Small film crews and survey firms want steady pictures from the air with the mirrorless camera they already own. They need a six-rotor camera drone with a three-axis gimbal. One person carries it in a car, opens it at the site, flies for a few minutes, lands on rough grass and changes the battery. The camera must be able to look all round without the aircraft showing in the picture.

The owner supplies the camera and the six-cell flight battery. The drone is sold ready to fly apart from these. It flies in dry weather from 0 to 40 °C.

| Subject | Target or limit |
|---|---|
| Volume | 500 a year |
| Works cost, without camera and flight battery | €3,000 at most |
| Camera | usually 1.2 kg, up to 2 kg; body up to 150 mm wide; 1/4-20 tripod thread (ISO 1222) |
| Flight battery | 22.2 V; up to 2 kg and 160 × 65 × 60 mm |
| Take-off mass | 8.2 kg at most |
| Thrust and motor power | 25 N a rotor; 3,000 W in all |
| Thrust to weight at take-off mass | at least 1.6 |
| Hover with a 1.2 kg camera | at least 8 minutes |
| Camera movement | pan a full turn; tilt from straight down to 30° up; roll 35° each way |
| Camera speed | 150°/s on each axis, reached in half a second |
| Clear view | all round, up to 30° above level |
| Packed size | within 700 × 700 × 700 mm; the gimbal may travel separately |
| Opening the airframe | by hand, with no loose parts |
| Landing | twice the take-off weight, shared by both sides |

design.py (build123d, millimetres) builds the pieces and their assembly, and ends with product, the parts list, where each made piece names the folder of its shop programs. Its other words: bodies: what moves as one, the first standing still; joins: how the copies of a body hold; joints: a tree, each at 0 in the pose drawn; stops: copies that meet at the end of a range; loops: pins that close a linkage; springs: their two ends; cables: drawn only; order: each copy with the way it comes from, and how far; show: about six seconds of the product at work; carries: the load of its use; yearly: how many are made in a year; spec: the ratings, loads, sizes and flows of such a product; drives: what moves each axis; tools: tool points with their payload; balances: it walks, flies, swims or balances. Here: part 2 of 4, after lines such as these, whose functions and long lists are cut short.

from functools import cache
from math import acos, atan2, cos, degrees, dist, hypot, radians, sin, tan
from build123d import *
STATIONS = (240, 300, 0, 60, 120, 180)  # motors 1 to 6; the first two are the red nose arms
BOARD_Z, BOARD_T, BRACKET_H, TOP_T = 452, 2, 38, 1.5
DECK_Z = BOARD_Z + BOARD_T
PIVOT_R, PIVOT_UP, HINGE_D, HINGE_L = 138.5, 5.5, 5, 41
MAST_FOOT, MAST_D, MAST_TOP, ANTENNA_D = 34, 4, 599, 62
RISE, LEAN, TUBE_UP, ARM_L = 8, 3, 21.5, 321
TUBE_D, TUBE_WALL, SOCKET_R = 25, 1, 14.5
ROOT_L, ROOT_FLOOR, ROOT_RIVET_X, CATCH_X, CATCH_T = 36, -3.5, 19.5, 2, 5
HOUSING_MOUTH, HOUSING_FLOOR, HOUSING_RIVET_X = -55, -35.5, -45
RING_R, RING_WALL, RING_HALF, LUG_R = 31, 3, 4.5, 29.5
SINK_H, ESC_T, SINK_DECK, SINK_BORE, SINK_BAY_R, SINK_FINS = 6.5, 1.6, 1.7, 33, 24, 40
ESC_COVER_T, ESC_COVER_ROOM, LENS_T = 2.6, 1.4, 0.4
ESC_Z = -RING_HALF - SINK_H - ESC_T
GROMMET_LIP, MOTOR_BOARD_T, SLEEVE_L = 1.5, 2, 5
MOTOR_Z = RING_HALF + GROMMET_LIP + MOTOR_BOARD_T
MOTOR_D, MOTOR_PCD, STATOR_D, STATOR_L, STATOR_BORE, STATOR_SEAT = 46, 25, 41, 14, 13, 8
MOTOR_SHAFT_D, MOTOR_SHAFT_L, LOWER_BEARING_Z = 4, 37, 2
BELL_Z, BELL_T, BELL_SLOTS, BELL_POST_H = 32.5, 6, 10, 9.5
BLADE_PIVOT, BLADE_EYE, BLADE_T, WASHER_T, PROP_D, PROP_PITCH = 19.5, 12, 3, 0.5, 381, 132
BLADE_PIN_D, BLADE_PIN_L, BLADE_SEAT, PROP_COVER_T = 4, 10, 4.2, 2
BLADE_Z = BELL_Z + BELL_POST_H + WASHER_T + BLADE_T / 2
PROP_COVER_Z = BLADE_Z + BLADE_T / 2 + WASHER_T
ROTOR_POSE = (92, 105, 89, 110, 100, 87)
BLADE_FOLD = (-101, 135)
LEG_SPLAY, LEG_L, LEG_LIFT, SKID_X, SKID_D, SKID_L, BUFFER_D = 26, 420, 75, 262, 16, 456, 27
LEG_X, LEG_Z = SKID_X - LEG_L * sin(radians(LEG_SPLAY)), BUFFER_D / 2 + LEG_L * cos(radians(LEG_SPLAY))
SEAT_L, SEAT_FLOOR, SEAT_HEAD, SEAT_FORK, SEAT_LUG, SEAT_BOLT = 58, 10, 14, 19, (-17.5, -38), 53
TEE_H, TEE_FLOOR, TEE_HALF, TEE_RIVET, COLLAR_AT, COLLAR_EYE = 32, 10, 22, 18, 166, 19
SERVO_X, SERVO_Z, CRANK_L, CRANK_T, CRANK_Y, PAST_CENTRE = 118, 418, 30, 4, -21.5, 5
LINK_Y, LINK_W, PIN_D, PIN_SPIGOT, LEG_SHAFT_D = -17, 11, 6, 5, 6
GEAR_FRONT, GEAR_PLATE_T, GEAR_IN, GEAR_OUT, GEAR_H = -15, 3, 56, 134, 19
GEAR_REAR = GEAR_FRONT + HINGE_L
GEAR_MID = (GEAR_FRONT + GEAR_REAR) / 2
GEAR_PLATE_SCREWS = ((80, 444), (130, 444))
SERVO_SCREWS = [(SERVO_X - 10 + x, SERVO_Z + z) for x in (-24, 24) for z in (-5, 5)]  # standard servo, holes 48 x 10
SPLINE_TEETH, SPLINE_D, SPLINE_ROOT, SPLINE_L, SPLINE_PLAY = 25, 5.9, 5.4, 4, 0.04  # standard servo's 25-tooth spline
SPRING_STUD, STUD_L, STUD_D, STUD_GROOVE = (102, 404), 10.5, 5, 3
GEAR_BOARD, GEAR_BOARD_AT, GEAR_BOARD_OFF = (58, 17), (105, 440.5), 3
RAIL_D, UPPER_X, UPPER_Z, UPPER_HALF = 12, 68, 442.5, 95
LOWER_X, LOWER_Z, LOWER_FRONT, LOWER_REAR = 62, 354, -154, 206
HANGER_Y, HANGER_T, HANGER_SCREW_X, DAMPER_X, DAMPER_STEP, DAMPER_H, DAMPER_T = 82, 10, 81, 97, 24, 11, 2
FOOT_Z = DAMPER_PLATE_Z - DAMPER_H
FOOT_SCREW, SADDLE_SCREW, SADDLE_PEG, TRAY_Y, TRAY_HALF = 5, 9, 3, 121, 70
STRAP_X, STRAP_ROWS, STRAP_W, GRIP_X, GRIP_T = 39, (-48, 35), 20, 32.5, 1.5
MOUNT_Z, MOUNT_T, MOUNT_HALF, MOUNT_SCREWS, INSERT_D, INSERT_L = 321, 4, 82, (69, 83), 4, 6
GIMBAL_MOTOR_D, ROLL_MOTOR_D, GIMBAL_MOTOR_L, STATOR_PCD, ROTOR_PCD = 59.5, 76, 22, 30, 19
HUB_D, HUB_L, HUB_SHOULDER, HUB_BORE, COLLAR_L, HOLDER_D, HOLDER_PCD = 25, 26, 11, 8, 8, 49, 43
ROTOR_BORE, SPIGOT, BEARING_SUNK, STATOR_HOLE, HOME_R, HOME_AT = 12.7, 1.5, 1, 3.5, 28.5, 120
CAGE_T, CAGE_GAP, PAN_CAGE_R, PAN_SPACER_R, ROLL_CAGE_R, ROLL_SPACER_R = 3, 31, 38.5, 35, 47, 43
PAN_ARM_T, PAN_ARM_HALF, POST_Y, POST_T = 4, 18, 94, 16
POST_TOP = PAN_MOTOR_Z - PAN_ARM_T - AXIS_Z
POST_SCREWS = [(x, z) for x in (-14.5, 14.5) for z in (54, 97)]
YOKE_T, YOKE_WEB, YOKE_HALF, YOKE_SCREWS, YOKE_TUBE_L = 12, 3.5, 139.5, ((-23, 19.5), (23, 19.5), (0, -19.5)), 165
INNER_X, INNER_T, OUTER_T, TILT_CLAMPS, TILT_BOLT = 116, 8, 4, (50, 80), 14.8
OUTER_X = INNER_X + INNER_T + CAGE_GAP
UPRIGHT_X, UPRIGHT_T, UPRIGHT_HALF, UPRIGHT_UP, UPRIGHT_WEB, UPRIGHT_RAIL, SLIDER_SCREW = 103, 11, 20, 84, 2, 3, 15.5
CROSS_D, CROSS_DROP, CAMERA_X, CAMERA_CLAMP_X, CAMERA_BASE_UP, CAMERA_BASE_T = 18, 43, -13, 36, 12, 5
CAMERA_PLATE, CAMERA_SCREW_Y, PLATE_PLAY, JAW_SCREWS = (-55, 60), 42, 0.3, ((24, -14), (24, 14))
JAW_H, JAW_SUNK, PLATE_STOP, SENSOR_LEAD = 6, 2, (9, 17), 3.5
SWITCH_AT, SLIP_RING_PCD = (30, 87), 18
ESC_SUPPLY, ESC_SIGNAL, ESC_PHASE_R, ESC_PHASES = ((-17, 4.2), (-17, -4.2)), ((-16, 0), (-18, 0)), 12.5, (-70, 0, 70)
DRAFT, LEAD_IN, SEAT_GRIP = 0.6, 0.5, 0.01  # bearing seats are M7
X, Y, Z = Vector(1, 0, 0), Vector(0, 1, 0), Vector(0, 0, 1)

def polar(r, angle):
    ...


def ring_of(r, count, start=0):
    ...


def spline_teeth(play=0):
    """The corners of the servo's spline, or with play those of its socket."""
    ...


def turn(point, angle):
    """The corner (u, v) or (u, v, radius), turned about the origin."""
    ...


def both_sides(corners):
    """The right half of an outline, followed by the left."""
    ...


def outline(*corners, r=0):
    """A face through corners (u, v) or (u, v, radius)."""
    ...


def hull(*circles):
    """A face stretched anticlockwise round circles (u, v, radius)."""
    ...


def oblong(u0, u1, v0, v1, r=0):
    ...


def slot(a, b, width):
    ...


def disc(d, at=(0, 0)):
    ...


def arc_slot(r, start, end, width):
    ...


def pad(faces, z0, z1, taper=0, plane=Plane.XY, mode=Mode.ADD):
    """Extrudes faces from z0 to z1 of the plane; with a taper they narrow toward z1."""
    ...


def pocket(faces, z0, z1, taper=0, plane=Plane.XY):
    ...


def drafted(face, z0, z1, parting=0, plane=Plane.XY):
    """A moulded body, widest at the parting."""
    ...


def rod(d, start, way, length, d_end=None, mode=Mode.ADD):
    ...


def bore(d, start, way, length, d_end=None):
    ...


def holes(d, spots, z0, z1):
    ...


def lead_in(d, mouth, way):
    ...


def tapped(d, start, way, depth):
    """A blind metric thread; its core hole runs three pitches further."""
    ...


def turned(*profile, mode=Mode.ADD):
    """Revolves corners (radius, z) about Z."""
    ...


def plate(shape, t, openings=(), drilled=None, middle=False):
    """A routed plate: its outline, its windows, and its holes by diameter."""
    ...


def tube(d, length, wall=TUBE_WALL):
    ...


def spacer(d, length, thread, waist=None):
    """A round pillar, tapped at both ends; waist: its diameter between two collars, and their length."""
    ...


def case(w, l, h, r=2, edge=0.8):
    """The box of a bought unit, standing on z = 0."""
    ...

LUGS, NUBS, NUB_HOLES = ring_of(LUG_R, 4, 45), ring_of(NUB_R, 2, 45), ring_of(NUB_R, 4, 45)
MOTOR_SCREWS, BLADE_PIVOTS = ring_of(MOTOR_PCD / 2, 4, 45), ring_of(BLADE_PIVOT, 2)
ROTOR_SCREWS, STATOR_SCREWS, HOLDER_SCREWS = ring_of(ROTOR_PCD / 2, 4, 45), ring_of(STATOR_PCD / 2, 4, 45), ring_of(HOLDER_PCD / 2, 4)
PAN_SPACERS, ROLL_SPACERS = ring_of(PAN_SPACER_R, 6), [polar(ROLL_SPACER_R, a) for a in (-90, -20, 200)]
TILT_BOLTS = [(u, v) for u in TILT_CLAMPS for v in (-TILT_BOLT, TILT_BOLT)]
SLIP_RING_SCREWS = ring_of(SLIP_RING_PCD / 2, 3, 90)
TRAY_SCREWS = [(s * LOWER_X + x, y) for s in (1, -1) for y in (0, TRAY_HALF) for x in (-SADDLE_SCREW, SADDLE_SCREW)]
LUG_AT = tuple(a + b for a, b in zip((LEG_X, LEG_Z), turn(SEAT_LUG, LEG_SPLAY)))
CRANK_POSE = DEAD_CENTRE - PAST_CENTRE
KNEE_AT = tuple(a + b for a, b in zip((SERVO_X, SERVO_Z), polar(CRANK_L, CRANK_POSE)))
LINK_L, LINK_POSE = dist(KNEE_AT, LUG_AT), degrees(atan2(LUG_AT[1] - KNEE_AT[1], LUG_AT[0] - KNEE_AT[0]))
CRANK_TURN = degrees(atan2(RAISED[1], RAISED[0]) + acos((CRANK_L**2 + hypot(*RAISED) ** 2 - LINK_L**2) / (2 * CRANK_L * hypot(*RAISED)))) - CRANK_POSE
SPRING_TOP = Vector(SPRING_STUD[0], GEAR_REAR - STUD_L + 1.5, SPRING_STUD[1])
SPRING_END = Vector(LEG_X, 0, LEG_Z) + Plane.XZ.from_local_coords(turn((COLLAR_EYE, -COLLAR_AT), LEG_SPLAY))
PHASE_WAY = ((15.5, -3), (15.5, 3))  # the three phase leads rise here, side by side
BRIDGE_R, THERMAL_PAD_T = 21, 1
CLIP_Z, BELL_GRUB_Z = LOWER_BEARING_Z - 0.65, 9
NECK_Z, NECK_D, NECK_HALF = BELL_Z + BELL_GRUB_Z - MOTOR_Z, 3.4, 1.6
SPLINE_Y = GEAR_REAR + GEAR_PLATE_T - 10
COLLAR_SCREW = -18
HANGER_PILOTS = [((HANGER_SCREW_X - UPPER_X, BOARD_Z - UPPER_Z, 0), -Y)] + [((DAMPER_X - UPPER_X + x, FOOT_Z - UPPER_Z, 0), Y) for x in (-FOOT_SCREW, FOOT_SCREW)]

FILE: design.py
def make_hanger():
    """Origin on the upper rail; x outward, y up. The thin wing carries accessories."""
    top, foot, out, t = BOARD_Z - UPPER_Z, FOOT_Z - UPPER_Z, DAMPER_X - UPPER_X, HANGER_T / 2
    with BuildPart() as part:
        drafted(outline((-8.5, top), (-8.5, -6, 4), (-6, -10, 4), (-6, -46, 4), (out - 9, foot + 11, 4), (out - 9, foot), (out + 9, foot), (out + 9, foot + 10, 3),
                        (out + 2, foot + 14, 4), (6, -42, 4), (6, -10, 3), (16.5, -1, 2), (16.5, top)), -t, t)
        drafted(disc(16, (0, -44)), -t, t)
        drafted(outline((3, -44), (30, -44, 4), (33, -38, 4), (33, 1, 4), (3, 1)), -1.25, 1.25)
        flutes = [oblong(-4, 4, -36, -10, 1), disc(12, (0, -44)), outline((2.5, -53.5), (out - 6, foot + 13), (out + 0.5, foot + 13), (8.5, -49.5), r=0.8)]
        flutes += [oblong(out - 2, out + 2, foot + 2, foot + 10.5, 1), slot((8.5, 6.2), (8.9, -2.6), 2.4)]
        for z in (t, -t):
            pocket(flutes, z, 1.2 * z / t, DRAFT)
            pocket(disc(RAIL_D + 0.2), z, 0, DRAFT)
        pocket(slot((17, -29), (17, -18), 4.5), -2, 2)
        for start, way in HANGER_PILOTS:
            bore(2.4, start, way, 9)
    return part.part


DAMPER_HOLE = 8


def make_damper_seat():
    return plate(slot((0, -DAMPER_STEP), (0, DAMPER_STEP), 18), DAMPER_T, drilled={DAMPER_HOLE: [(0, -DAMPER_STEP), (0, DAMPER_STEP)], 3.2: [(-FOOT_SCREW, 0), (FOOT_SCREW, 0)]})


def make_damper_plate():
    """Origin over the lower rail; the notch passes the hanger."""
    out, y = DAMPER_X - LOWER_X, DAMPER_STEP
    half = [(-13, y + 5, 3), (out + 9, y + 9, 8), (out + 9, y - 9, 8), (16, 8, 3)]
    shape = outline(*half, *[(u, -v, r) for u, v, r in half[::-1]])
    return plate(shape, DAMPER_T, [oblong(-6, 9, -14, 14, 3)], {DAMPER_HOLE: [(out, -y), (out, y)], 2.4: [(u, v) for u in (-SADDLE_SCREW, SADDLE_SCREW) for v in (-y, y)]})


SADDLE_PILOT = 8.5


def make_saddle():
    """Origin on the rail, which it draws up against a plate; the peg keeps it from turning."""
    r = RAIL_D / 2
    with BuildPart() as part:
        drafted(outline((-12, r - 0.3), (-12, -2, 1), (-5, -r - 2.5, 4), (5, -r - 2.5, 4), (12, -2, 1), (12, r - 0.3)), -3, 3)
        pocket(slot((0, 0), (0, 10), RAIL_D), -3, 3)
        rod(SADDLE_PEG, (0, -r - 0.5, 0), Y, 2)
        for x in (-SADDLE_SCREW, SADDLE_SCREW):
            bore(1.8, (x, r, 0), -Y, SADDLE_PILOT)
    return part.part


def make_battery_tray():
    half = [(LOWER_X + 13, TRAY_HALF + 6, 3), (LOWER_X + 13, TRAY_HALF - 6, 3), (46, TRAY_HALF - 14, 6), (46, 14, 6), (LOWER_X + 13, 6, 3), (LOWER_X + 13, -6, 3), (46, -7, 3), (46, -78, 6)]
    straps = [slot((x, y - 12), (x, y + 12), 4) for x in (-STRAP_X, STRAP_X) for y in STRAP_ROWS]
    lights = [oblong(x - 12, x + 12, y - 19, y + 19, 5) for x in (-16, 16) for y in (-50, -2, 46)]
    return plate(outline(*both_sides(half)), DAMPER_T, straps + lights, {2.4: TRAY_SCREWS})


def make_grip_strip():
    return plate(oblong(-4, 4, -70, 70, 1), GRIP_T)  # self-adhesive, under the flight battery


GIMBAL_FOOT = MOUNT_Z + MOUNT_T - LOWER_Z
GIMBAL_PILOTS = [((x - LOWER_X, GIMBAL_FOOT, 0), Y) for x in MOUNT_SCREWS]
GIMBAL_CLAMP_X = -10.5


def make_gimbal_bracket():
    """Origin on the lower rail; x outward, y up."""
    foot = GIMBAL_FOOT
    with BuildPart() as part:
        drafted(outline((-14, 4.5), (-14, -7.5), (-8, -7.5), (3.5, foot), (26.5, foot), (26.5, foot + 5), (9, -2, 4), (9, 8.5, 6), (-7, 8.5, 3), (-7.5, 4.5)), -4, 4)
        for z in (4, -4):
            pocket(outline((-4.5, -9.5), (3, -9.5), (7.8, -4.5), (17, -18.5), (17, foot + 2), (11, foot + 2), (11, -20), (1.5, -20), r=0.6), z, 0.3 * z, DRAFT)
            pocket(disc(RAIL_D + 0.08), z, 0, DRAFT)
            pocket(oblong(-20, 0, -0.65, 0.65), z, 0, DRAFT)
        pocket(slot((13.5, -24), (13.5, -21), 2.4), -2, 2)
        for start, way in GIMBAL_PILOTS:
            bore(INSERT_D, start, way, INSERT_L + 1)  # for brass inserts: the gimbal comes off for transport
        bore(2.4, (GIMBAL_CLAMP_X, 0, 0), Y, 5)
        bore(1.8, (GIMBAL_CLAMP_X, 0, 0), -Y, 6)
    return part.part


# ---------------------------------------------------------------- gimbal
MOUNT_HOLES = [(s * x, y) for s in (1, -1) for x in MOUNT_SCREWS for y in (-MOUNT_HALF, MOUNT_HALF)]


def make_top_mount():
    y = MOUNT_HALF
    shape = outline(*both_sides([(89, -y - 7, 3), (89, -y + 7, 3), (70, -y + 9, 8), (27, -16, 10), (27, 16, 10), (70, y - 9, 8), (89, y - 7, 3), (89, y + 7, 3)]))
    lights = [outline((0, s * 14), (52, s * (y - 6)), (-52, s * (y - 6)), r=5) for s in (1, -1)]
    return plate(shape, MOUNT_T, lights, {3.2: MOUNT_HOLES + ROTOR_SCREWS, HUB_BORE: [(0, 0)]})


HUB_HOLLOW, HUB_FLOOR = 13, 5


def hub(length, shoulder):
    """Origin on the motor's rotor, whose bore centres it; the journal takes a 6805 bearing."""
    r, pilot = HUB_D / 2, ROTOR_BORE / 2 - 0.01
    with BuildPart() as part:
        turned((HUB_BORE / 2, -SPIGOT), (pilot - 0.3, -SPIGOT), (pilot, 0.3 - SPIGOT), (pilot, 0), (14, 0), (14, shoulder), (r, shoulder), (r, length - 0.5), (r - 0.5, length),
               (HUB_HOLLOW / 2, length), (HUB_HOLLOW / 2, HUB_FLOOR), (HUB_BORE / 2, HUB_FLOOR))
        holes(3.2, ROTOR_SCREWS, 0, length)
    return part.part


def make_motor_hub():
    return hub(HUB_L - 0.1, HUB_SHOULDER)


TILT_HUB_L = OUTER_X - GIMBAL_MOTOR_L - INNER_X


def make_tilt_hub():
    return hub(TILT_HUB_L - 0.1, TILT_HUB_L - 7)


def make_hub_collar():
    r = HUB_D / 2 + 0.05
    with BuildPart() as part:
        turned((r, 0.3), (r + 0.3, 0), (14, 0), (14, COLLAR_L - 3), (16, COLLAR_L - 3), (16, COLLAR_L), (r, COLLAR_L))
    return part.part


def make_bearing_holder():
    seat, deep = (37 - SEAT_GRIP) / 2, 7 - BEARING_SUNK
    with BuildPart() as part:  # seat for a 6805 bearing, which stands out of it and centres it in the cage's plate
        turned((18.8, 0), (HOLDER_D / 2, 0), (HOLDER_D / 2, 5), (20, 5), (20, deep + 1.5), (17.25, deep + 1.5), (17.25, deep), (seat, deep), (seat, 0.3))
        holes(2.5, HOLDER_SCREWS, 0, 5)
    return part.part


CAGE_WAIST = (4.2, 6)


def make_cage_spacer():
    return spacer(5, CAGE_GAP, 2.5, CAGE_WAIST)


def make_post_spacer():
    return spacer(6, CAGE_GAP - POST_T, 3)


BEARING_RECESS = 37.03


def cage_plate(shape, lights, drilled):
    with BuildPart() as part:
        add(plate(shape, CAGE_T, lights, {**drilled, 34.5: [(0, 0)]}))
        holes(BEARING_RECESS, [(0, 0)], CAGE_T - BEARING_SUNK, CAGE_T)  # centres the 6805 bearing
    return part.part


def make_pan_cage_plate():
    lights = [arc_slot(29.5, a + 16, a + 44, 5) for a in range(0, 360, 60)]
    return cage_plate(disc(2 * PAN_CAGE_R + 1), lights, {2.7: PAN_SPACERS + HOLDER_SCREWS})


POST_BOLTS = [(x, POST_Y + POST_T / 2) for x in (-10, 0, 10)]


def make_pan_arm():
    """Origin under the pan motor: the cage's floor, with a ribbed tail that carries the post."""
    w, end = PAN_ARM_HALF, POST_Y + POST_T
    with BuildPart() as part:
        with BuildSketch(mode=Mode.PRIVATE) as shape:
            Circle(PAN_CAGE_R + 0.5)
            add(oblong(-w, w, 0, end, 2))
            fillet([v for v in shape.vertices() if 20 < v.Y < 50], 8)
        pad(shape.face(), -PAN_ARM_T, 0)
        pad([oblong(x, x + 3, 36, end - 2, 1) for x in (-w, w - 3)], 0, 12)
        lights = [arc_slot(26, a + 20, a + 40, 8) for a in (0, 120)] + [arc_slot(26.5, a + 20, a + 40, 13) for a in (180, 240, 300)]
        pocket(lights + [oblong(-12, 12, y, y + 21, 4) for y in (42, 70)], -PAN_ARM_T, 0)
        holes(3.2, POST_BOLTS, -PAN_ARM_T, 0)
        holes(STATOR_HOLE, STATOR_SCREWS, -PAN_ARM_T, 0)
        holes(2.7, PAN_SPACERS, -PAN_ARM_T, 0)
        holes(12.5, [(0, 0)], -PAN_ARM_T, 0)
        holes(2.5, SLIP_RING_SCREWS, -PAN_ARM_T, 0)
    return part.part


def make_post():
    """Origin on the roll axis; y up. A channel with a trussed web, open at the back."""
    w, top = PAN_ARM_HALF, POST_TOP
    lights = [outline((0, top - 14), (-10, 101), (10, 101), r=2.5), outline((0, 79), (11.5, 94), (-11.5, 94), r=2.5), outline((0, 73), (-11.5, 58), (11.5, 58), r=2.5)]
    lights += [outline((s * 15, top - 12), (s * 3.5, top - 12), (s * 15, 106), r=2.5) for s in (1, -1)]
    lights += [outline((s * 15, 60), (s * 15, 92), (s * 2.5, 76), r=2.5) for s in (1, -1)]
    with BuildPart() as part:
        add(plate(oblong(-w, w, 50, top, 1), POST_T, lights, {3.2: POST_SCREWS}, True))
        hollow = [(10.8, 52), (10.8, 58, 1.5), (w - 2.5, 58), (w - 2.5, 93), (10.8, 93, 1.5), (10.8, 101, 1.5), (w - 2.5, 101), (w - 2.5, top - 11.5)]
        pocket(outline(*both_sides(hollow), r=2.5), -POST_T / 2, POST_T / 2 - 2.5)
        for x, _ in POST_BOLTS:
            tapped(3, (x, top, 0), -Y, 7.5)
    return part.part


def keyhole(tab):
    with BuildSketch() as shape:
        Circle(ROLL_CAGE_R)
        right = [(43, 73, 3), (43, 101, 3)] if tab else [(18.5, 101, 3)]
        add(outline(polar(ROLL_CAGE_R - 0.5, 155), polar(ROLL_CAGE_R - 0.5, 25), (18.5, 52, 8), *[(18.5, 73, 2)] * tab, *right, (-18.5, 101, 3), (-18.5, 52, 8)))
    return shape.face()


def make_roll_front_plate():
    x, z = SWITCH_AT
    lights = [oblong(-10.5, 10.5, 60, 93, 1.7), slot((-6, 36), (6, 36), 16), oblong(x - 4.6, x + 4.6, z - 6.9, z + 6.9, 1.3)] + [arc_slot(33, a, a + 32, 9) for a in (168, 218, 290, 340)]
    return cage_plate(keyhole(True), lights, {2.7: ROLL_SPACERS + HOLDER_SCREWS, 3.2: POST_SCREWS})


def make_roll_rear_plate():
    lights = [oblong(-10.5, 10.5, 60, 93, 1.7)] + [slot((-8, y), (8, y), 16) for y in (-28, 32)]
    return plate(keyhole(False), CAGE_T, lights, {2.7: ROLL_SPACERS, 3.2: POST_SCREWS, STATOR_HOLE: STATOR_SCREWS, 13: [(0, 0)]})


def make_roll_adapter():
    shape = outline(*both_sides([(22, -26, 4), (42, 12, 4), (42, 25, 4)]))
    return plate(shape, MOUNT_T, [disc(13, (x, 8)) for x in (-27, 27)], {3.2: [*ROTOR_SCREWS, *YOKE_SCREWS, (-20, -5), (20, -5)], HUB_BORE: [(0, 0)]})


YOKE_EAR = 19


def make_yoke():
    """Origin on the roll axis; y up. An open truss with a sunk middle and a split eye at each end."""
    x, t = YOKE_HALF, YOKE_T / 2
    with BuildPart() as part:
        with BuildSketch(mode=Mode.PRIVATE) as shape:
            add(outline(*both_sides([(33, -25.5, 4), (x, -9), (x, 10), (47, 25, 4)])))
            for s in (1, -1):
                add([disc(31, (s * x, 0)), oblong(s * x - 6, s * x + 6, 0, YOKE_EAR + 3.5, 1)])
            fillet([v for v in shape.vertices() if abs(hypot(abs(v.X) - x, v.Y) - 15.5) < 0.01 and abs(v.X) < x + 7], 2.5)
        pad(shape.face(), -t, t)
        wing = [[(49, 22.3), (49, 12), (84, -12.5), (121.5, 10.5)], [(47.8, 9.8), (35.5, -22.7), (83.5, -15.2)], [(84, -15.2), (122, -9.3), (122, 8)]]
        pocket([outline(*[(s * u, v) for u, v in w], r=2.5) for w in wing for s in (1, -1)], -t, t)
        pocket(outline(*both_sides([(32.5, -23.1), (46.5, 13), (46.5, 22.6)]), r=2.5), YOKE_WEB - t, t)
        pocket(outline(*both_sides([(29, -15.5), (40, 10), (40, 15.5)]), r=2.5), -t, t)
        holes(TUBE_D + 0.04, [(-x, 0), (x, 0)], -t, t)
        holes(3.2, YOKE_SCREWS, -t, t)
        for s in (1, -1):
            lead_in(TUBE_D + 0.04, (s * x, 0, t), -Z)
            pocket(oblong(s * x - 1.25, s * x + 1.25, 0, 30), -t, t)
            bore(3.2, (s * x, YOKE_EAR, 0), s * X, 7)
            bore(3, (s * x, YOKE_EAR, 0), -s * X, 7)
    return part.part


def make_yoke_tube():
    return tube(TUBE_D, YOKE_TUBE_L)


def make_tube_clamp():
    """One half; origin on the tube's axis."""
    with BuildPart() as part:
        pad(oblong(0.5, CAGE_GAP / 2, -TILT_BOLT - 3, TILT_BOLT + 3, 0.5), -3, 3)
        holes(TUBE_D, [(0, 0)], -3, 3)
        for v in (-TILT_BOLT, TILT_BOLT):
            bore(2.7, (0, v, 0), X, CAGE_GAP)
    return part.part


def tilt_arm():
    """From the tilt axis back to the tube clamps."""
    return hull((0, 0, 21.5), (TILT_CLAMPS[1] + 1, -15, 3.5), (TILT_CLAMPS[1] + 1, 15, 3.5))


def tilt_arm_lights():
    return [oblong(23.5, TILT_CLAMPS[0] - 3.5, -15.5, 15.5, 4), oblong(TILT_CLAMPS[0] + 3.5, TILT_CLAMPS[1] - 3.5, -14.5, 14.5, 4)]


def make_tilt_bearing_plate():
    with BuildPart() as part:
        pad(tilt_arm(), INNER_T - 5, INNER_T)
        pad(disc(43), 0, INNER_T)
        pocket(tilt_arm_lights(), 0, INNER_T)
        holes(37 - SEAT_GRIP, [(0, 0)], 0, 7)  # 6805 bearing
        lead_in(37 - SEAT_GRIP, (0, 0, 0), Z)
        holes(34.5, [(0, 0)], 0, INNER_T)
        holes(2.5, TILT_BOLTS, 0, INNER_T)
    return part.part


def make_tilt_motor_plate():
    return plate(tilt_arm(), OUTER_T, tilt_arm_lights(), {2.7: TILT_BOLTS, STATOR_HOLE: STATOR_SCREWS, 13: [(0, 0)]})


def make_idler_spool():
    """Origin at the slider; it runs in a 6805 and a 688 bearing."""
    end = OUTER_X - INNER_X
    with BuildPart() as part:
        turned((0, 0.1), (12, 0.1), (12.5, 0.6), (12.5, 7), (14, 7), (14, 12), (9.5, 12), (9.5, end - 7), (5.2, end - 7), (5.2, end - 5), (4, end - 5), (4, end - 0.7), (3.5, end - 0.2), (0, end - 0.2))
        bore(13, (0, 0, 0), Z, 29)
        for p in ROTOR_SCREWS:
            tapped(3, (*p, 0), Z, 7.5)
    return part.part


def make_idler_holder():
    seat = (16 - SEAT_GRIP) / 2
    with BuildPart() as part:  # seat for a 688 bearing
        turned((8.3, 0), (18.5, 0), (18.5, 5), (9.5, 5), (9.5, 6), (7, 6), (7, 5), (seat, 5), (seat, 0.3))
        holes(3, STATOR_SCREWS, 0, 5)
    return part.part


SLIDER_T = UPRIGHT_T - UPRIGHT_WEB


def make_slider():
    """Origin on the floor of the upright's channel; it slides up and down to balance the camera."""
    w, top = UPRIGHT_HALF - UPRIGHT_RAIL, INNER_X - UPRIGHT_X - UPRIGHT_WEB
    with BuildPart() as part:
        half = [(w - 0.3, 8.5), (-6, 19), (-w, 19)]
        pad(outline(*half, *[(u, -v) for u, v in half[::-1]], r=1.5), 0, SLIDER_T)
        rod(28, (0, 0, SLIDER_T), Z, top - SLIDER_T)
        holes(3.2, ROTOR_SCREWS, 0, top)
        holes(6, ROTOR_SCREWS, 0, top - 4)
        holes(HUB_BORE, [(0, 0)], 0, top)
        for v in (-SLIDER_SCREW, SLIDER_SCREW):
            tapped(3, (-w, v, UPRIGHT_T / 2 - UPRIGHT_WEB), X, 8)
    return part.part


def make_slider_strap():
    return plate(slot((0, -SLIDER_SCREW), (0, SLIDER_SCREW), 10), 2, drilled={3.2: [(0, -SLIDER_SCREW), (0, SLIDER_SCREW)]})


UPRIGHT_SLOTS, UPRIGHT_BOLT = ((-21, 42), (50, 76)), -CROSS_DROP - 15


def make_upright():
    """Origin on the tilt axis, on the inner face; y up. A slotted channel with a trussed web and a split eye."""
    w, low, inside = UPRIGHT_HALF, -CROSS_DROP, UPRIGHT_HALF - UPRIGHT_RAIL
    with BuildPart() as part:
        pad(outline(*both_sides([(6, UPRIGHT_BOLT - 4, 1), (6, low - 11, 2.5), (13, low - 6, 8), (13, low + 6, 5), (w, low + 13, 5), (w, UPRIGHT_UP, 2)])), 0, UPRIGHT_T)
        pocket(outline(*both_sides([(inside - 2, low + 12.5), (inside, low + 19), (inside, UPRIGHT_UP - UPRIGHT_RAIL)]), r=2.5), UPRIGHT_WEB, UPRIGHT_T)
        for v, s in ((-25, 1), (10.5, -1), (46, 1)):
            pocket([outline((-15 * s, v), (13 * s, v), (-15 * s, v + 30), r=2.5), outline((15 * s, v + 32.5), (-13 * s, v + 32.5), (15 * s, v + 2.5), r=2.5)], 0, UPRIGHT_WEB)
        holes(CROSS_D + 0.04, [(0, low)], 0, UPRIGHT_T)
        lead_in(CROSS_D + 0.04, (0, low, 0), Z)
        pocket(oblong(-1.25, 1.25, low - 30, low), 0, UPRIGHT_T)
        pocket([slot((a, UPRIGHT_T / 2), (b, UPRIGHT_T / 2), 3.4) for a, b in UPRIGHT_SLOTS], -w, w, plane=Plane.YZ)
        bore(3.2, (-w, UPRIGHT_BOLT, UPRIGHT_T / 2), X, 2 * w)
    return part.part


def make_cross_tube():
    return tube(CROSS_D, 2 * (UPRIGHT_X + UPRIGHT_T))


CAMERA_BOLT, CAMERA_CLAMP_SCREW = -13, 12.5


def make_camera_clamp():
    """Origin on the cross tube; y up."""
    with BuildPart() as part:
        pad(outline(*both_sides([(5.5, CAMERA_BOLT - 3.2, 1), (5.5, -9.5, 2.5), (12, -5, 8), (12, 1, 4), (16, 5, 2), (16, CAMERA_BASE_UP, 0.5)])), -4, 4)
        holes(CROSS_D + 0.04, [(0, 0)], -4, 4)
        for z, way in ((4, -Z), (-4, Z)):
            lead_in(CROSS_D + 0.04, (0, 0, z), way)
        pocket(oblong(-1.25, 1.25, -20, 0), -4, 4)
        bore(2.7, (0, CAMERA_BOLT, 0), -X, 6)
        bore(2.5, (0, CAMERA_BOLT, 0), X, 6)
        for u in (-CAMERA_CLAMP_SCREW, CAMERA_CLAMP_SCREW):
            tapped(2.5, (u, CAMERA_BASE_UP, 0), -Y, 6.5)
    return part.part


CAMERA_BASE_SCREWS = [(x, y) for x in (-CAMERA_CLAMP_X, CAMERA_CLAMP_X) for y in (-CAMERA_CLAMP_SCREW, CAMERA_CLAMP_SCREW)]
PLATE_LOCKS = [(-16.5, 21), (16.5, -21)]  # screws that press the camera plate up under the jaws
JAW_HOLES = [(s * x, y) for s in (1, -1) for x, y in JAW_SCREWS]


def make_camera_base():
    """Open toward the lens, so that the sensor under the camera plate passes in."""
    shape = outline(*both_sides([(13, 11, 4), (13, -28, 2), (27, -28), (42, -17), (42, 17), (27, 28)]), r=3)
    return plate(shape, CAMERA_BASE_T, [slot((x, -5), (x, 5), 14) for x in (-28, 28)], {2.7: CAMERA_BASE_SCREWS, 3: [*JAW_HOLES, *PLATE_LOCKS, PLATE_STOP]})


def make_plate_jaw():
    """Its lip lies over the camera plate's flange; its screws are sunk, so that the camera slides over them."""
    with BuildPart() as part:
        pad(outline((16.2, -22), (25, -22), (30, -17), (30, 17), (25, 22), (16.2, 22), r=1), -PLATE_PLAY, JAW_H)
        pocket(oblong(10, 19.2, -30, 30), -PLATE_PLAY, 3)
        holes(3.2, JAW_SCREWS, -PLATE_PLAY, JAW_H)
        holes(6, JAW_SCREWS, JAW_H - JAW_SUNK, JAW_H)
    return part.part


SENSOR_SCREWS = ((-6.5, -4), (6.5, -4))


def make_camera_plate():
    front, rear = CAMERA_PLATE
    with BuildPart() as part:
        pad(oblong(-19, 19, front, rear, 2), 0, 3)
        pad(oblong(-16, 16, front, rear, 2), 3, 8)
        pad(oblong(-16, 16, front, front + 3, 1), -8, 0)
        pocket([oblong(x - 5.5, x + 5.5, front + 6, front + 22, 2.5) for x in (-7.5, 7.5)] + [slot((0, -20), (0, CAMERA_SCREW_Y - 14), 6.5)], 0, 8)
        holes(6.5, [(0, CAMERA_SCREW_Y)], 0, 8)  # for a 1/4-20 camera screw
        pocket(oblong(-13, 13, -29, rear - 4, 4), 0, 5)  # the base's stop screw runs in it, and meets its rear wall
        for x, z in SENSOR_SCREWS:
            bore(3.2, (x, front, z), Y, 3)
    return part.part


def make_camera_pad():
    return plate(oblong(-15, 15, -28, CAMERA_PLATE[1] - 3, 3), 1, [slot((0, -20), (0, CAMERA_SCREW_Y - 14), 6.5)], {12: [(0, CAMERA_SCREW_Y)]})


def make_foam_pad():
    return plate(oblong(-11, 11, -18, 18, 1), 4)  # self-adhesive


def make_foam_tape():
    return plate(oblong(-11, 11, -13, 13, 1), 2)  # self-adhesive


# ---------------------------------------------------------------- bought parts
HEADS = {("ISO4762", 2.5): (4.5, 2.5, 2), ("ISO4762", 3): (5.5, 3, 2.5), ("ISO7380", 2.5): (4.7, 1.4, 1.5), ("ISO7380", 3): (5.7, 1.65, 2),
         ("TAPPING", 2.2): (4.2, 1.8, 0), ("TAPPING", 2.9): (5.5, 2.4, 0)}


def make_screw(kind, d, length):
    across, high, key = HEADS[kind, d]
    r, edge = across / 2, {"ISO4762": (0.25, 0.25), "ISO7380": (0.28 * across, 0.8 * high), "TAPPING": (0.17 * across, 0.45 * high)}[kind]
    tip = (0.1 * d, 0.8 * d) if kind == "TAPPING" else (0.38 * d, 0.12 * d)
    with BuildPart() as part:
        turned((0, -length), (tip[0], -length), (d / 2, tip[1] - length), (d / 2, 0), (r, 0), (r, high - edge[1]), (r - edge[0], high), (0, high))
        pocket(outline(*ring_of(key / 3**0.5, 6)) if key else oblong(-0.25 * across, 0.25 * across, -0.3, 0.3), 0.45 * high, high)
    return part.part


def make_set_screw(length):
    with BuildPart() as part:
        turned((0, -length), (1.15, -length), (1.5, 0.35 - length), (1.5, 0), (0, 0))
        pocket(outline(*ring_of(0.87, 6)), -1.2, 0)
    return part.part


def make_blade_screw():
    """The blade turns on its ground shoulder, which stands in the bell's post."""
    r, tip = BLADE_PIN_D / 2 - 0.01, -BLADE_PIN_L - 5
    with BuildPart() as part:
        turned((0, tip), (1.15, tip), (1.5, tip + 0.35), (1.5, -BLADE_PIN_L), (r, -BLADE_PIN_L), (r, 0), (3.25, 0), (3.25, 1.2), (2.5, 2), (0, 2))
        pocket(outline(*ring_of(2 / 3**0.5, 6)), 0.6, 2)
    return part.part


def make_lock_nut(d, across, hexagon, high):
    with BuildPart() as part:
        pad(outline(*ring_of(across / 3**0.5, 6)), 0, hexagon)
        rod(across - 0.3, (0, 0, hexagon), Z, high - hexagon, 0.8 * across)
        holes(d, [(0, 0)], 0, high)
    return part.part


def make_press_nut():
    with BuildPart() as part:
        turned((1.5, -0.9), (2.1, -0.9), (2.1, 0), (3.15, 0), (3.15, 1.5), (1.5, 1.5))
    return part.part


def make_ring(inside, outside, high):
    return tube(outside, high, (outside - inside) / 2)


def make_magnet(d, high):
    with BuildPart() as part:
        rod(d, (0, 0, 0), Z, high)
    return part.part


def make_insert():
    with BuildPart() as part:
        turned((1.5, -INSERT_L), (INSERT_D / 2, -INSERT_L), (INSERT_D / 2, 0), (1.5, 0))
    return part.part


def make_clip(groove, outside, t):
    return plate(disc(outside), t, [disc(groove), outline(*[(u, v * groove) for u, v in ((0, -0.42), (0.6 * outside, -0.56), (0.6 * outside, 0.56), (0, 0.42))])])


def make_rivet():
    with BuildPart() as part:
        turned((0.7, 1), (2, 1), (3.1, 0.3), (3.1, 0), (1.6, 0), (1.6, -5.5), (0.7, -5.5))
    return part.part


def make_grommet():
    a, b = GROMMET_LIP, GROMMET_LIP + MOTOR_BOARD_T
    with BuildPart() as part:
        turned((2, 0), (4, 0), (4, a), (2.8, a), (2.8, b), (4, b), (4, SLEEVE_L), (2, SLEEVE_L))
    return part.part


def make_lead_sleeve():
    """Grips an arm's three leads in the back of its root."""
    with BuildPart() as part:
        turned((0, 0), (10.6, 0), (10.6, 3.5), (6.5, 3.5), (6, 7), (0, 7))
        pocket(slot((0, -3), (0, 3), 2.9), 0, 7)
    return part.part


def make_phase_sleeve():
    return plate(slot(*PHASE_WAY, 6.1), 7.5, [slot(*PHASE_WAY, 3)])


def toothed(outer, root, slots=24):
    """A stator lamination."""
    tooth = [(root, -1), (outer - 1.2, -1), (outer - 0.9, -0.1 * outer), (outer - 0.1, -0.1 * outer)]
    return outline(*[turn(c, 360 * k / slots) for k in range(slots) for c in tooth + [(u, -v) for u, v in tooth[::-1]]])


def make_stator_core():
    return plate(toothed(STATOR_D / 2, 12), STATOR_L, drilled={STATOR_BORE: [(0, 0)]})


def make_stator_winding():
    with BuildPart() as part:
        turned((11, -2), (19, -2, 1), (19, STATOR_L + 2, 1), (11, STATOR_L + 2))
        pocket(toothed(STATOR_D / 2, 12), 0, STATOR_L)
        pocket([Rot(0, 0, 15 * k + 7.5) * oblong(12.5, 20, -0.25, 0.25) for k in range(24)], -2, STATOR_L + 2)
    return part.part


def make_magnet_ring():
    r = MOTOR_D / 2
    with BuildPart() as part:
        turned((r - 2, -2), (r - 1, -2), (r, 0), (r, 18), (r - 1, 18), (r - 1, 0), (r - 2, -0.5))
        pad([Rot(0, 0, 360 * k / 22) * oblong(STATOR_D / 2 + 0.3, r - 0.8, -2.4, 2.4) for k in range(22)], 0.2, 0.2 + STATOR_L)
    return part.part


def make_gimbal_stator(d):
    with BuildPart() as part:
        turned((7.55, 0), (d / 2, 0), (d / 2, 5), (10.5, 5), (10.5, 16), (7.55, 16))
        pad(toothed(d / 2 - 3.3, 16), 7, 15)
        holes(15.1, [(0, 0)], 0, 16)
        holes(3, STATOR_SCREWS, 0, 5)
    return part.part


def make_gimbal_rotor(d):
    r, top = d / 2, GIMBAL_MOTOR_L
    with BuildPart() as part:
        turned((ROTOR_BORE / 2, 0.5), (7.5, 0.5), (7.5, 16.1), (10.5, 16.1), (10.5, 16.5), (r - 3, 16.5), (r - 3, 5.4), (r, 5.4), (r, top - 2), (r - 2, top), (ROTOR_BORE / 2, top))
        holes(3, ROTOR_SCREWS, 16, top)
    return part.part


def make_servo_case():
    """Origin on the output axis, on the face of the mounting tabs."""
    with BuildPart() as part:
        pad(oblong(-30, 10, -10, 10, 1.5), -27, 10)
        pad(oblong(-37, 17, -9.5, 9.5, 1.5), -2.5, 0)
        holes(4.2, [(x - SERVO_X, z - SERVO_Z) for x, z in SERVO_SCREWS], -2.5, 0)
        holes(6, [(0, 0)], 2, 10)
    return part.part


def make_servo_output():
    with BuildPart() as part:
        turned((0, 2.1), (SPLINE_D / 2, 2.1), (SPLINE_D / 2, 10.1), (3.7, 10.1), (3.7, 10.5), (0, 10.5))
        pad(outline(*spline_teeth()), 10.5, 10.5 + SPLINE_L)
        bore(3, (0, 0, 10.5 + SPLINE_L), -Z, 10)
    return part.part


def make_leg_spring():
    """From the collar's eye at the origin up along z: hook, coils, ferrule, wire tail and eye."""
    eye = STUD_D / 2 + 0.6  # it passes over the stud's head and hangs in the groove
    eye_at = (SPRING_TOP - SPRING_END).length + STUD_GROOVE / 2 + 0.5 - eye
    with BuildPart() as part:
        turned((0, 8), (3.5, 9), (3.5, 69), (0, 70))
        bore(5.6, (0, 0, 10), Z, 58)
        rod(0.8, (0, 0, 4.4), Z, eye_at - eye - 4.3)
        rod(4, (0, 0, 79), Z, 6)
        add(Solid.make_torus(2.4, 0.4, Plane((0, 0, 2.4), z_dir=X)))
        add(Solid.make_torus(eye, 0.4, Plane((0, 0, eye_at), z_dir=Y)))
    return part.part


def make_damper():
    n, t, h = DAMPER_HOLE / 2, DAMPER_T, DAMPER_H
    half = [(1.6, -t - 1), (n + 1.2, -t - 1), (n + 1.2, -t), (n, -t), (n, 0), (5.5, 0), (5.5, 1), (8.5, 2.2, 3)]
    with BuildPart() as part:
        turned(*half, *[(c[0], h - c[1], *c[2:]) for c in half[::-1]])
    return part.part


def make_damper_pin():
    low, high = -DAMPER_T - 1, DAMPER_H + DAMPER_T + 1
    with BuildPart() as part:
        turned((0, high + 1), (5.5, high + 1), (5.5, high), (1.6, high), (1.6, low), (2.2, low), (1, low - 5), (0, low - 5))
    return part.part


def make_rail_cap():
    with BuildPart() as part:
        turned((0, 3), (7.5, 3, 4), (7.5, -7), (RAIL_D / 2 - 0.1, -7), (RAIL_D / 2 - 0.1, 0), (0, 0))
    return part.part


def make_antenna_base():
    r = ANTENNA_D / 2
    with BuildPart() as part:
        turned((0, 0), (r - 5, 0, 3), (r - 0.5, 4), (0, 4))
    return part.part

def make_antenna_dome():
    r = ANTENNA_D / 2
    with BuildPart() as part:
        turned((0, 4), (r, 4, 0.8), (r, 8, 2), (r - 12, 12.5, 30), (0, 13.5))
    return part.part


def make_flight_controller():
    with BuildPart() as part:
        add(case(54, 39, 15, 2.5))
        pad([oblong(-35, -27, 1, 9), oblong(-35, -27, 10, 17), oblong(-45, -27, -13, -3), oblong(-52, -45, -11.5, -4.5), oblong(27, 33, -15, 15), oblong(6, 15, 19.5, 26)], 3, 11)  # its plugs
        pad([oblong(x, x + 1.2, -13, -3) for x in (-52, -49.7, -47.4)], 2.5, 11.5)
        holes(2, [(-9, 16), (9, 16)], 14, 15)
    return part.part


def make_status_lamp():
    with BuildPart() as part:
        add(case(24, 22, 9))
        pad(oblong(-10.5, 10.5, -9.5, 9.5, 2), 9, 14, 5)
    return part.part


def make_video_sender():
    with BuildPart() as part:
        add(case(26, 36, 10))
        rod(6, (0, 12, 10), Z, 26)
        rod(8, (0, 12, 36), Z, 20)
        fillet(part.edges().group_by(Axis.Z)[-1], 2)
    return part.part


def make_plug(w, l, h):
    with BuildPart() as part:
        add(case(w, l, h, 1.5, 0.5))
        pocket(oblong(1 - w / 2, w / 2 - 1, 1 - l / 2, l / 2 - 1, 1), h / 2, h)
    return part.part


def make_rocker_switch():
    with BuildPart() as part:
        pad(oblong(-4.5, 4.5, -6.8, 6.8, 1.3), -12, 0)
        pad(oblong(-5.3, 5.3, -7.6, 7.6, 0.5), 0, 1.5)
        pad(outline((-5.5, 1.5), (5.5, 1.5), (5.5, 4.5), (0, 2.8), (-5.5, 2.5)), -3.3, 3.3, plane=Plane.YZ)
    return part.part


def make_camera_sensor():
    """Origin behind the camera plate's lip."""
    with BuildPart() as part:
        pad(oblong(-11, 11, 0, 20, 1), -8, 0)
        for x, z in SENSOR_SCREWS:
            bore(3, (x, 0, z), Y, 7)
    return part.part


def make_slip_ring_case():
    with BuildPart() as part:
        turned((0, -2), (12, -2), (12, 0), (6.2, 0), (6.2, 24), (4, 24), (4, 14), (0, 14))
        holes(2.8, SLIP_RING_SCREWS, -2, 0)
    return part.part


def make_camera_screw():
    with BuildPart() as part:
        turned((0, -3), (7, -3), (7, 0), (3.175, 0), (3.175, 3), (2.5, 3), (2.5, 3.75), (3.175, 3.75), (3.175, 8.5), (0, 8.5))
    return part.part


def make_battery_strap():
    inside = both_sides([(15.5, -37), (PAN_ARM_HALF, -PAN_ARM_T), (PAN_ARM_HALF, 12)])
    outside = both_sides([(16.5, -38), (PAN_ARM_HALF + 1, -PAN_ARM_T), (PAN_ARM_HALF + 1, 13)])
    return plate(outline(*outside), 16, [outline(*inside)], middle=True)


def make_pack_strap():
    """Origin under the tray; closed over the empty tray, with its buckle below."""
    x, top = STRAP_X - 2, DAMPER_T + GRIP_T
    with BuildPart() as part:
        add(plate(oblong(-x - 1, x + 1, -1, top + 1, 1), STRAP_W, [oblong(-x, x, 0, top)], middle=True))
        pad(outline((12, -1), (12, -8), (15, -8), (15, -3), (29, -3), (29, -8), (32, -8), (32, -1)), -STRAP_W / 2 - 2, STRAP_W / 2 + 2)
    return part.part


def make_cable_tie(d, cable):
    off = (d + cable) / 2 + 0.3
    with BuildPart() as part:
        add(plate(hull((0, 0, d / 2 + 0.8), (off, 0, cable / 2 + 1)), 2.5, [disc(d), disc(cable, (off, 0))]))
        pad(oblong(-d / 2 - 5, -d / 2 - 0.3, -2, 2, 0.5), -0.8, 3.3)
    return part.part


def make_slip_ring_rotor():
    with BuildPart() as part:
        rod(HUB_BORE - 0.1, (0, 0, 14.1), Z, 18)
    return part.part


def make_inline_plug(d, length):
    """A mated pair of plugs in its sleeve, along z from 0."""
    with BuildPart() as part:
        turned((0, 0), (d / 4, 0), (d / 2, 3), (d / 2, length - 3), (d / 4, length), (0, length))
    return part.part


SOLDER_CUP_L = 8
SOLDER_CUP = ((0, SOLDER_CUP_L), (3, SOLDER_CUP_L), (3, 0), (4, 0))  # takes the lead


def make_main_plug():
    """The plus lead's shrouded pin."""
    with BuildPart() as part:
        turned(*SOLDER_CUP, (6.5, 12), (6.5, 34), (5, 34), (5, 22), (3.5, 22), (3.5, 32), (0, 32))
    return part.part


def make_main_socket():
    """The minus lead's socket: with one of each gender, the pack goes on only one way round."""
    with BuildPart() as part:
        turned(*SOLDER_CUP, (6.5, 12), (6.5, 22), (4.9, 22), (4.9, 34), (3.5, 34), (3.5, 23), (0, 23))
    return part.part


# ---------------------------------------------------------------- where each copy sits, and in what order it is fitted
PLACES, SCREWS, BODIES = {}, {}, {"frame": []}
JOINS, JOINTS, STOPS, LOOPS, SPRINGS, DRIVES = [], [], [], [], [], []


def at(point, z=Z, x=None):
    return Location(Plane(point, x_dir=x, z_dir=z))


def spots(points, z=0, way=Z):
    return [at((*p, z), way) for p in points]


def where(frame, point=(0, 0, 0)):
    return [round(v, 4) for v in (frame * Pos(point)).position]


def heading(frame, way=Z):
    return [round(v, 6) for v in (frame * Pos(way)).position - frame.position]


def screw(kind, d, length):
    name = {"ISO4762": "Cap screw M", "ISO7380": "Button screw M", "TAPPING": "Tapping screw "}[kind] + f"{d}x{length}"
    SCREWS[name] = {"bought": f"{kind} {'' if kind == 'TAPPING' else 'M'}{d}x{length}", "finish": "stainless steel"}
    return name


def join(copies, other, how):
    JOINS.extend([copy, other, how] for copy in ([copies] if isinstance(copies, str) else copies))


def cranks(angle):
    return {"left crank": angle, "right crank": angle}


def hinge(name, on, moves, frame, axis=Z, **more):
    JOINTS.append({"name": name, "type": "hinge", "on": on, "moves": moves, "at": where(frame), "axis": heading(frame, axis), **more})


class Stage:
    """Pieces that are built up together, in the coordinates of one frame."""

    def __init__(self, name, frame=Location(), body="frame"):
        self.name, self.frame, self.body, self.steps = name, frame, body, []

    def place(self, piece, place, body=None):
        PLACES.setdefault(piece, []).append(self.frame * place)
        copy = f"{piece}-{len(PLACES[piece])}"
        BODIES.setdefault(body or self.body, []).append(copy)
        return copy

    def step(self, copies, way, travel, **more):
        if isinstance(way, list):
            more["path"] = [heading(self.frame, move) for move in way]
        elif self.steps and "in_place" not in more:
            more.update({"from": heading(self.frame, way), "travel": travel})
        self.steps.append({"put": copies, **more})

    def put(self, piece, places, way=None, travel=20, body=None, **more):
        """Fits one copy, or a list of them; without a way they come along their own axis."""
        many = places if isinstance(places, list) else [places]
        copies = [self.place(piece, place, body) for place in many]
        self.step(copies, Vector(heading(many[0])) if way is None else way, travel, **more)
        return copies if many is places else copies[0]

    def fasten(self, kind, d, length, places, body=None):
        return self.put(screw(kind, d, length), places, travel=length + 2, body=body)

    def pair(self, fixed, moving, place, way, bodies, travel=20):
        """A bought unit of two parts."""
        copies = [self.place(piece, place, body) for piece, body in zip((fixed, moving), bodies)]
        self.step(copies, way, travel)
        return copies

    def bearing(self, size, place, way, seat, shaft_body, seat_body=None):
        outer, inner = self.pair(f"Bearing {size} outer", f"Bearing {size} inner", place, way, (seat_body, shaft_body), 12)
        join(outer, seat, "press")
        return inner

    def fit(self, stage, way=Z, travel=30):
        self.steps.append({"group": stage.name, "steps": stage.steps})
        self.step(["@" + stage.name], way, travel)


ARM = Pos(PIVOT_R, 0, DECK_Z + PIVOT_UP) * Rot(0, -RISE, 0) * Pos(0, 0, TUBE_UP)


def arm_frames(k):
    """Station, arm and motor frames of motor k + 1; odd motors turn anticlockwise."""
    station = Rot(0, 0, STATIONS[k])
    return station, station * ARM, station * ARM * Pos(ARM_L, 0, 0) * Rot(-LEAN if k % 2 else LEAN, 0, 0)


def build_motor(k, frame):
    n, arm, rotor = k + 1, f"arm {k + 1}", f"rotor {k + 1}"
    motor = Stage(f"motor {n}", frame, arm)
    base = motor.put("Motor base", Pos(0, 0, MOTOR_Z))
    core, _ = motor.pair("Stator core", "Stator winding", Pos(0, 0, MOTOR_Z + STATOR_SEAT), Z, (arm, arm))
    join(core, base, "glue")
    upper = motor.bearing(684, Pos(0, 0, MOTOR_Z + STATOR_SEAT + STATOR_L - 4), Z, base, rotor)
    top = Stage(f"bell {n}", frame * Rot(0, 0, ROTOR_POSE[k]), rotor)
    bell = top.put("Motor bell", Pos(0, 0, BELL_Z))
    shaft = top.put("Motor shaft", Pos(0, 0, MOTOR_Z), -Z)
    top.put("Set screw M3x4", at((0, NECK_D / 2 + 4, BELL_Z + BELL_GRUB_Z), Y), travel=5)
    magnets = top.put("Magnet ring", Pos(0, 0, BELL_Z + 1.5 - 18), -Z)
    motor.fit(top, Z, 30)  # a tubular anvil reaches up the base's open bore to the upper inner ring
    lower = motor.bearing(684, Pos(0, 0, MOTOR_Z + LOWER_BEARING_Z), -Z, base, rotor)  # pressed on both rings at once, with the shaft's top end backed
    clip = motor.put("Shaft clip", Pos(0, 0, MOTOR_Z + CLIP_Z), [-X * 3.7, -Z * 5], body=rotor)
    join(shaft, bell, "press"), join(magnets, bell, "glue"), join(clip, shaft, "snap")
    join([upper, lower], shaft, "press")  # here and on the gimbal's hubs the inner rings are a push fit, held endwise
    board = motor.put("Motor board", Pos(0, 0, MOTOR_Z - MOTOR_BOARD_T), -Z)
    motor.fasten("ISO7380", 3, 6, spots(MOTOR_SCREWS, MOTOR_Z - MOTOR_BOARD_T, -Z))
    join(motor.put("Grommet", spots(LUGS, RING_HALF), -Z, 8), board, "snap")
    join(motor.put("Phase sleeve", Pos(0, 0, MOTOR_Z - MOTOR_BOARD_T), -Z, 10), board, "press")
    motor.put("Damper sleeve", spots(LUGS, RING_HALF), travel=8)
    hinge(rotor, arm, rotor, frame * Pos(0, 0, BELL_Z))
    DRIVES.append({"joint": rotor, "by": [core, magnets], "rated": 0.5, "peak": 0.95, "speed": 8900 * 6})
    return motor


def build_arm(k):
    station, frame, motor_frame = arm_frames(k)
    n, colour, hand = k + 1, "Red" if k < 2 else "Black", "CW" if k % 2 else "CCW"
    arm = Stage(f"arm {n}", frame, f"arm {n}")
    pipe = arm.put(f"{hand} arm tube", at((ROOT_FLOOR, 0, 0), X, -Z))
    root = arm.put(f"{colour} arm root", Location(), -X, 45)
    for way in (Y, -Y):
        join(arm.put("Blind rivet", at(X * ROOT_RIVET_X + way * SOCKET_R, way), travel=8), pipe, "stake")
    join(arm.put("Lead sleeve", at((ROOT_FLOOR - 0.5, 0, 0), -X, Z), travel=10), root, "press")
    arm.frame = motor_frame
    housing = arm.put(f"{colour} motor housing", Location(), X, 25)
    join([root, housing], pipe, "glue")
    join(arm.put("Blind rivet", at((HOUSING_RIVET_X, 0, -SOCKET_R), -Z), travel=8), pipe, "stake")
    arm.fit(build_motor(k, motor_frame), Z, 15)
    sink = arm.put("Heat sink", Pos(0, 0, ESC_Z + ESC_T), -Z)
    join(arm.put("Thermal pad", [Rot(0, 0, a) * Pos(BRIDGE_R, 0, ESC_Z + ESC_T + SINK_DECK - THERMAL_PAD_T) for a in ESC_PHASES], -Z), sink, "glue")
    arm.put("Speed controller", Pos(0, 0, ESC_Z), -Z)
    cover = arm.put("Controller cover", Pos(0, 0, ESC_Z), -Z)
    join(arm.put("Lamp lens", Pos(0, 0, ESC_Z - ESC_COVER_T), -Z, 5), cover, "glue")
    arm.fasten("ISO7380", 2.5, 25, spots(LUGS, ESC_Z - ESC_COVER_T, -Z))

    arm.frame, arm.body = motor_frame * Rot(0, 0, ROTOR_POSE[k]), f"rotor {n}"
    arm.put("Blade washer", spots(BLADE_PIVOTS, BELL_Z + BELL_POST_H))
    places = [Rot(0, 0, a) * Pos(BLADE_PIVOT, 0, BLADE_Z) for a in (0, 180)]
    blades = [arm.put(f"{hand} blade", place, body=f"blade {n}{side}") for place, side in zip(places, "ab")]
    washers = arm.put("Blade washer", spots(BLADE_PIVOTS, PROP_COVER_Z - WASHER_T))
    arm.put(f"{colour} propeller cover", Pos(0, 0, PROP_COVER_Z))
    arm.put("Blade screw", spots(BLADE_PIVOTS, PROP_COVER_Z + PROP_COVER_T))  # drawn just tight enough for the blade to stay where it is put
    for place, side, blade_copy, washer in zip(places, "ab", blades, washers):
        hinge(f"blade {n}{side}", f"rotor {n}", f"blade {n}{side}", arm.frame * place, -Z if k % 2 else Z, range=list(BLADE_FOLD), holds_by=[washer, blade_copy])
    return arm, root


def standing(s, x, y, z):
    """A flat piece on edge: its x points outward on side s, its y up."""
    return at((s * x, y, z), -s * Y, s * X)


def facing(s, x, y, z, angle=0):
    """Its z points to the nose, its x outward on side s and up by the angle."""
    return at((s * x, y, z), -Y, (s * cos(radians(angle)), 0, sin(radians(angle))))


def leg_frame(s):
    return Rot(0, 0, 90 - 90 * s) * Pos(LEG_X, 0, LEG_Z) * Rot(0, -LEG_SPLAY, 0)


def build_gear(s):
    side = "left" if s > 0 else "right"  # as the pilot names them
    leg_body, crank_body, link_body = f"{side} leg", f"{side} crank", f"{side} link"
    leg = Stage(leg_body, leg_frame(s), leg_body)
    seat = leg.put("Leg seat", Location())
    pipe = leg.put("Leg tube", Pos(0, 0, TEE_FLOOR - LEG_L), -Z, 55)
    leg.fasten("ISO7380", 3, 35, at((SOCKET_R, 0, -SEAT_BOLT), X))
    leg.put("Lock nut M3", at((-SOCKET_R, 0, -SEAT_BOLT), -X, Y), travel=8)
    collar = leg.put("Spring collar", Pos(0, 0, -COLLAR_AT), -Z, LEG_L - COLLAR_AT)
    leg.fasten("ISO4762", 2.5, 10, at((COLLAR_SCREW, -3.2 * s, -COLLAR_AT), -s * Y))
    leg.put("Lock nut M2.5", at((COLLAR_SCREW, 3.2 * s, -COLLAR_AT), s * Y, Z), travel=6)
    tee = leg.put("Skid tee", Pos(0, 0, -LEG_L), -Z, 30)
    for way in (X, -X):
        join(leg.put("Blind rivet", at(way * SOCKET_R + Z * (TEE_RIVET - LEG_L), way), travel=8), pipe, "stake")
    skid = leg.put("Skid", at((0, -SKID_L / 2, -LEG_L), Y), Y, SKID_L / 2 + 30)
    join([leg.put("Skid buffer", at(way * SKID_L / 2 - Z * LEG_L, way), travel=35) for way in (Y, -Y)], skid, "press")
    join(collar, pipe, "clamp"), join([pipe, skid], tee, "glue")

    gear = Stage(f"{side} gear")
    back, face = GEAR_REAR + GEAR_PLATE_T, GEAR_FRONT - GEAR_PLATE_T
    behind = lambda points, y: [at((s * x, y, z), Y) for x, z in points]
    before = lambda points, y: [at((s * x, y, z), -Y) for x, z in points]
    rear = gear.put("Rear gear plate", standing(s, LEG_X, back - GEAR_PLATE_T / 2, LEG_Z))
    join(gear.put("Press nut M3", before(SERVO_SCREWS, GEAR_REAR), travel=5), rear, "press")
    gear.put("Spring stud", before([SPRING_STUD], GEAR_REAR))
    gear.fasten("ISO7380", 2.5, 6, behind([SPRING_STUD], back))
    servo = [gear.place("Servo case", facing(s, SERVO_X, back, SERVO_Z)), gear.place("Servo output", facing(s, SERVO_X, back, SERVO_Z, CRANK_POSE), crank_body)]
    gear.step(servo, Y, 20)
    gear.fasten("ISO7380", 3, 8, behind(SERVO_SCREWS, back + 2.5))
    gear.put("Gear base", Pos(0, GEAR_MID, BOARD_Z) * Rot(0, 0, 90 - 90 * s), -Y)
    if s > 0:
        gear.put("Board spacer", behind(GEAR_PLATE_SCREWS, back))
        board = at((GEAR_BOARD_AT[0], back + GEAR_BOARD_OFF, GEAR_BOARD_AT[1]), Y, -X)
        gear.put("Gear board", board)
        gear.put("Gear board cover", board * Pos(0, 0, 1.6))
        gear.fasten("ISO7380", 2.5, 14, behind(GEAR_PLATE_SCREWS, back + GEAR_BOARD_OFF + 3.1))
    else:
        gear.fasten("ISO7380", 2.5, 8, behind(GEAR_PLATE_SCREWS, back))
    gear.put("Leg shaft", before([(LEG_X, LEG_Z)], back))
    gear.put("Washer M3", behind([(LEG_X, LEG_Z)], back))
    gear.fasten("ISO7380", 3, 6, behind([(LEG_X, LEG_Z)], back + WASHER_T))
    gear.put("Pivot sleeve", before([(LEG_X, LEG_Z)], GEAR_REAR), travel=48)
    gear.fit(leg, -Y, 38)
    gear.put("Crank shaft", facing(s, SERVO_X, SPLINE_Y - 0.5, SERVO_Z, CRANK_POSE), travel=45, body=crank_body)
    front = gear.put("Front gear plate", standing(s, LEG_X, face + GEAR_PLATE_T / 2, LEG_Z), -Y)
    gear.fasten("ISO7380", 2.5, 8, before(GEAR_PLATE_SCREWS, face))
    gear.put("Washer M3", before([(LEG_X, LEG_Z)], face))
    gear.fasten("ISO7380", 3, 6, before([(LEG_X, LEG_Z)], face - WASHER_T))
    link = gear.put("Link", facing(s, KNEE_AT[0], LINK_Y, KNEE_AT[1], LINK_POSE), body=link_body)
    gear.put("Link pin", before([LUG_AT], -SOCKET_R), travel=10, body=leg_body)
    gear.put("Washer M3", behind([LUG_AT], SOCKET_R), body=leg_body)
    gear.fasten("ISO7380", 3, 35, behind([LUG_AT], SOCKET_R + WASHER_T), leg_body)
    gear.put("Crank", facing(s, SERVO_X, CRANK_Y, SERVO_Z, CRANK_POSE), body=crank_body)
    gear.put("Link pin", behind([KNEE_AT], CRANK_Y + CRANK_T / 2), travel=10, body=crank_body)
    gear.put("Washer M3", before([KNEE_AT, (SERVO_X, SERVO_Z)], CRANK_Y - CRANK_T / 2), body=crank_body)
    gear.fasten("ISO7380", 3, 10, before([KNEE_AT], CRANK_Y - CRANK_T / 2 - WASHER_T), crank_body)
    gear.fasten("ISO4762", 3, 45, before([(SERVO_X, SERVO_Z)], CRANK_Y - CRANK_T / 2 - WASHER_T), crank_body)
    top, end = (Vector(s * p.X, p.Y, p.Z) for p in (SPRING_TOP, SPRING_END))
    spring = gear.put("Leg spring", at(end, top - end, Y.cross(top - end)), s * X, 20)

    hinge(crank_body, "frame", crank_body, Pos(s * SERVO_X, CRANK_Y, SERVO_Z), -s * Y, range=[0, round(CRANK_TURN)])
    hinge(link_body, crank_body, link_body, Pos(s * KNEE_AT[0], LINK_Y, KNEE_AT[1]), -s * Y)
    hinge(leg_body, "frame", leg_body, Pos(s * LEG_X, 0, LEG_Z), -s * Y)
    STOPS.append({"joint": crank_body, "at": 0, "between": [link, front]})
    LOOPS.append({"between": [link_body, leg_body], "at": [s * LUG_AT[0], LINK_Y, LUG_AT[1]], "axis": [0, 1, 0]})
    SPRINGS.append({"copy": spring, "from": [leg_body, list(end)], "to": ["frame", list(top)]})
    DRIVES.append({"joint": crank_body, "by": servo, "rated": 1, "peak": 2.4, "speed": 60})
    return gear
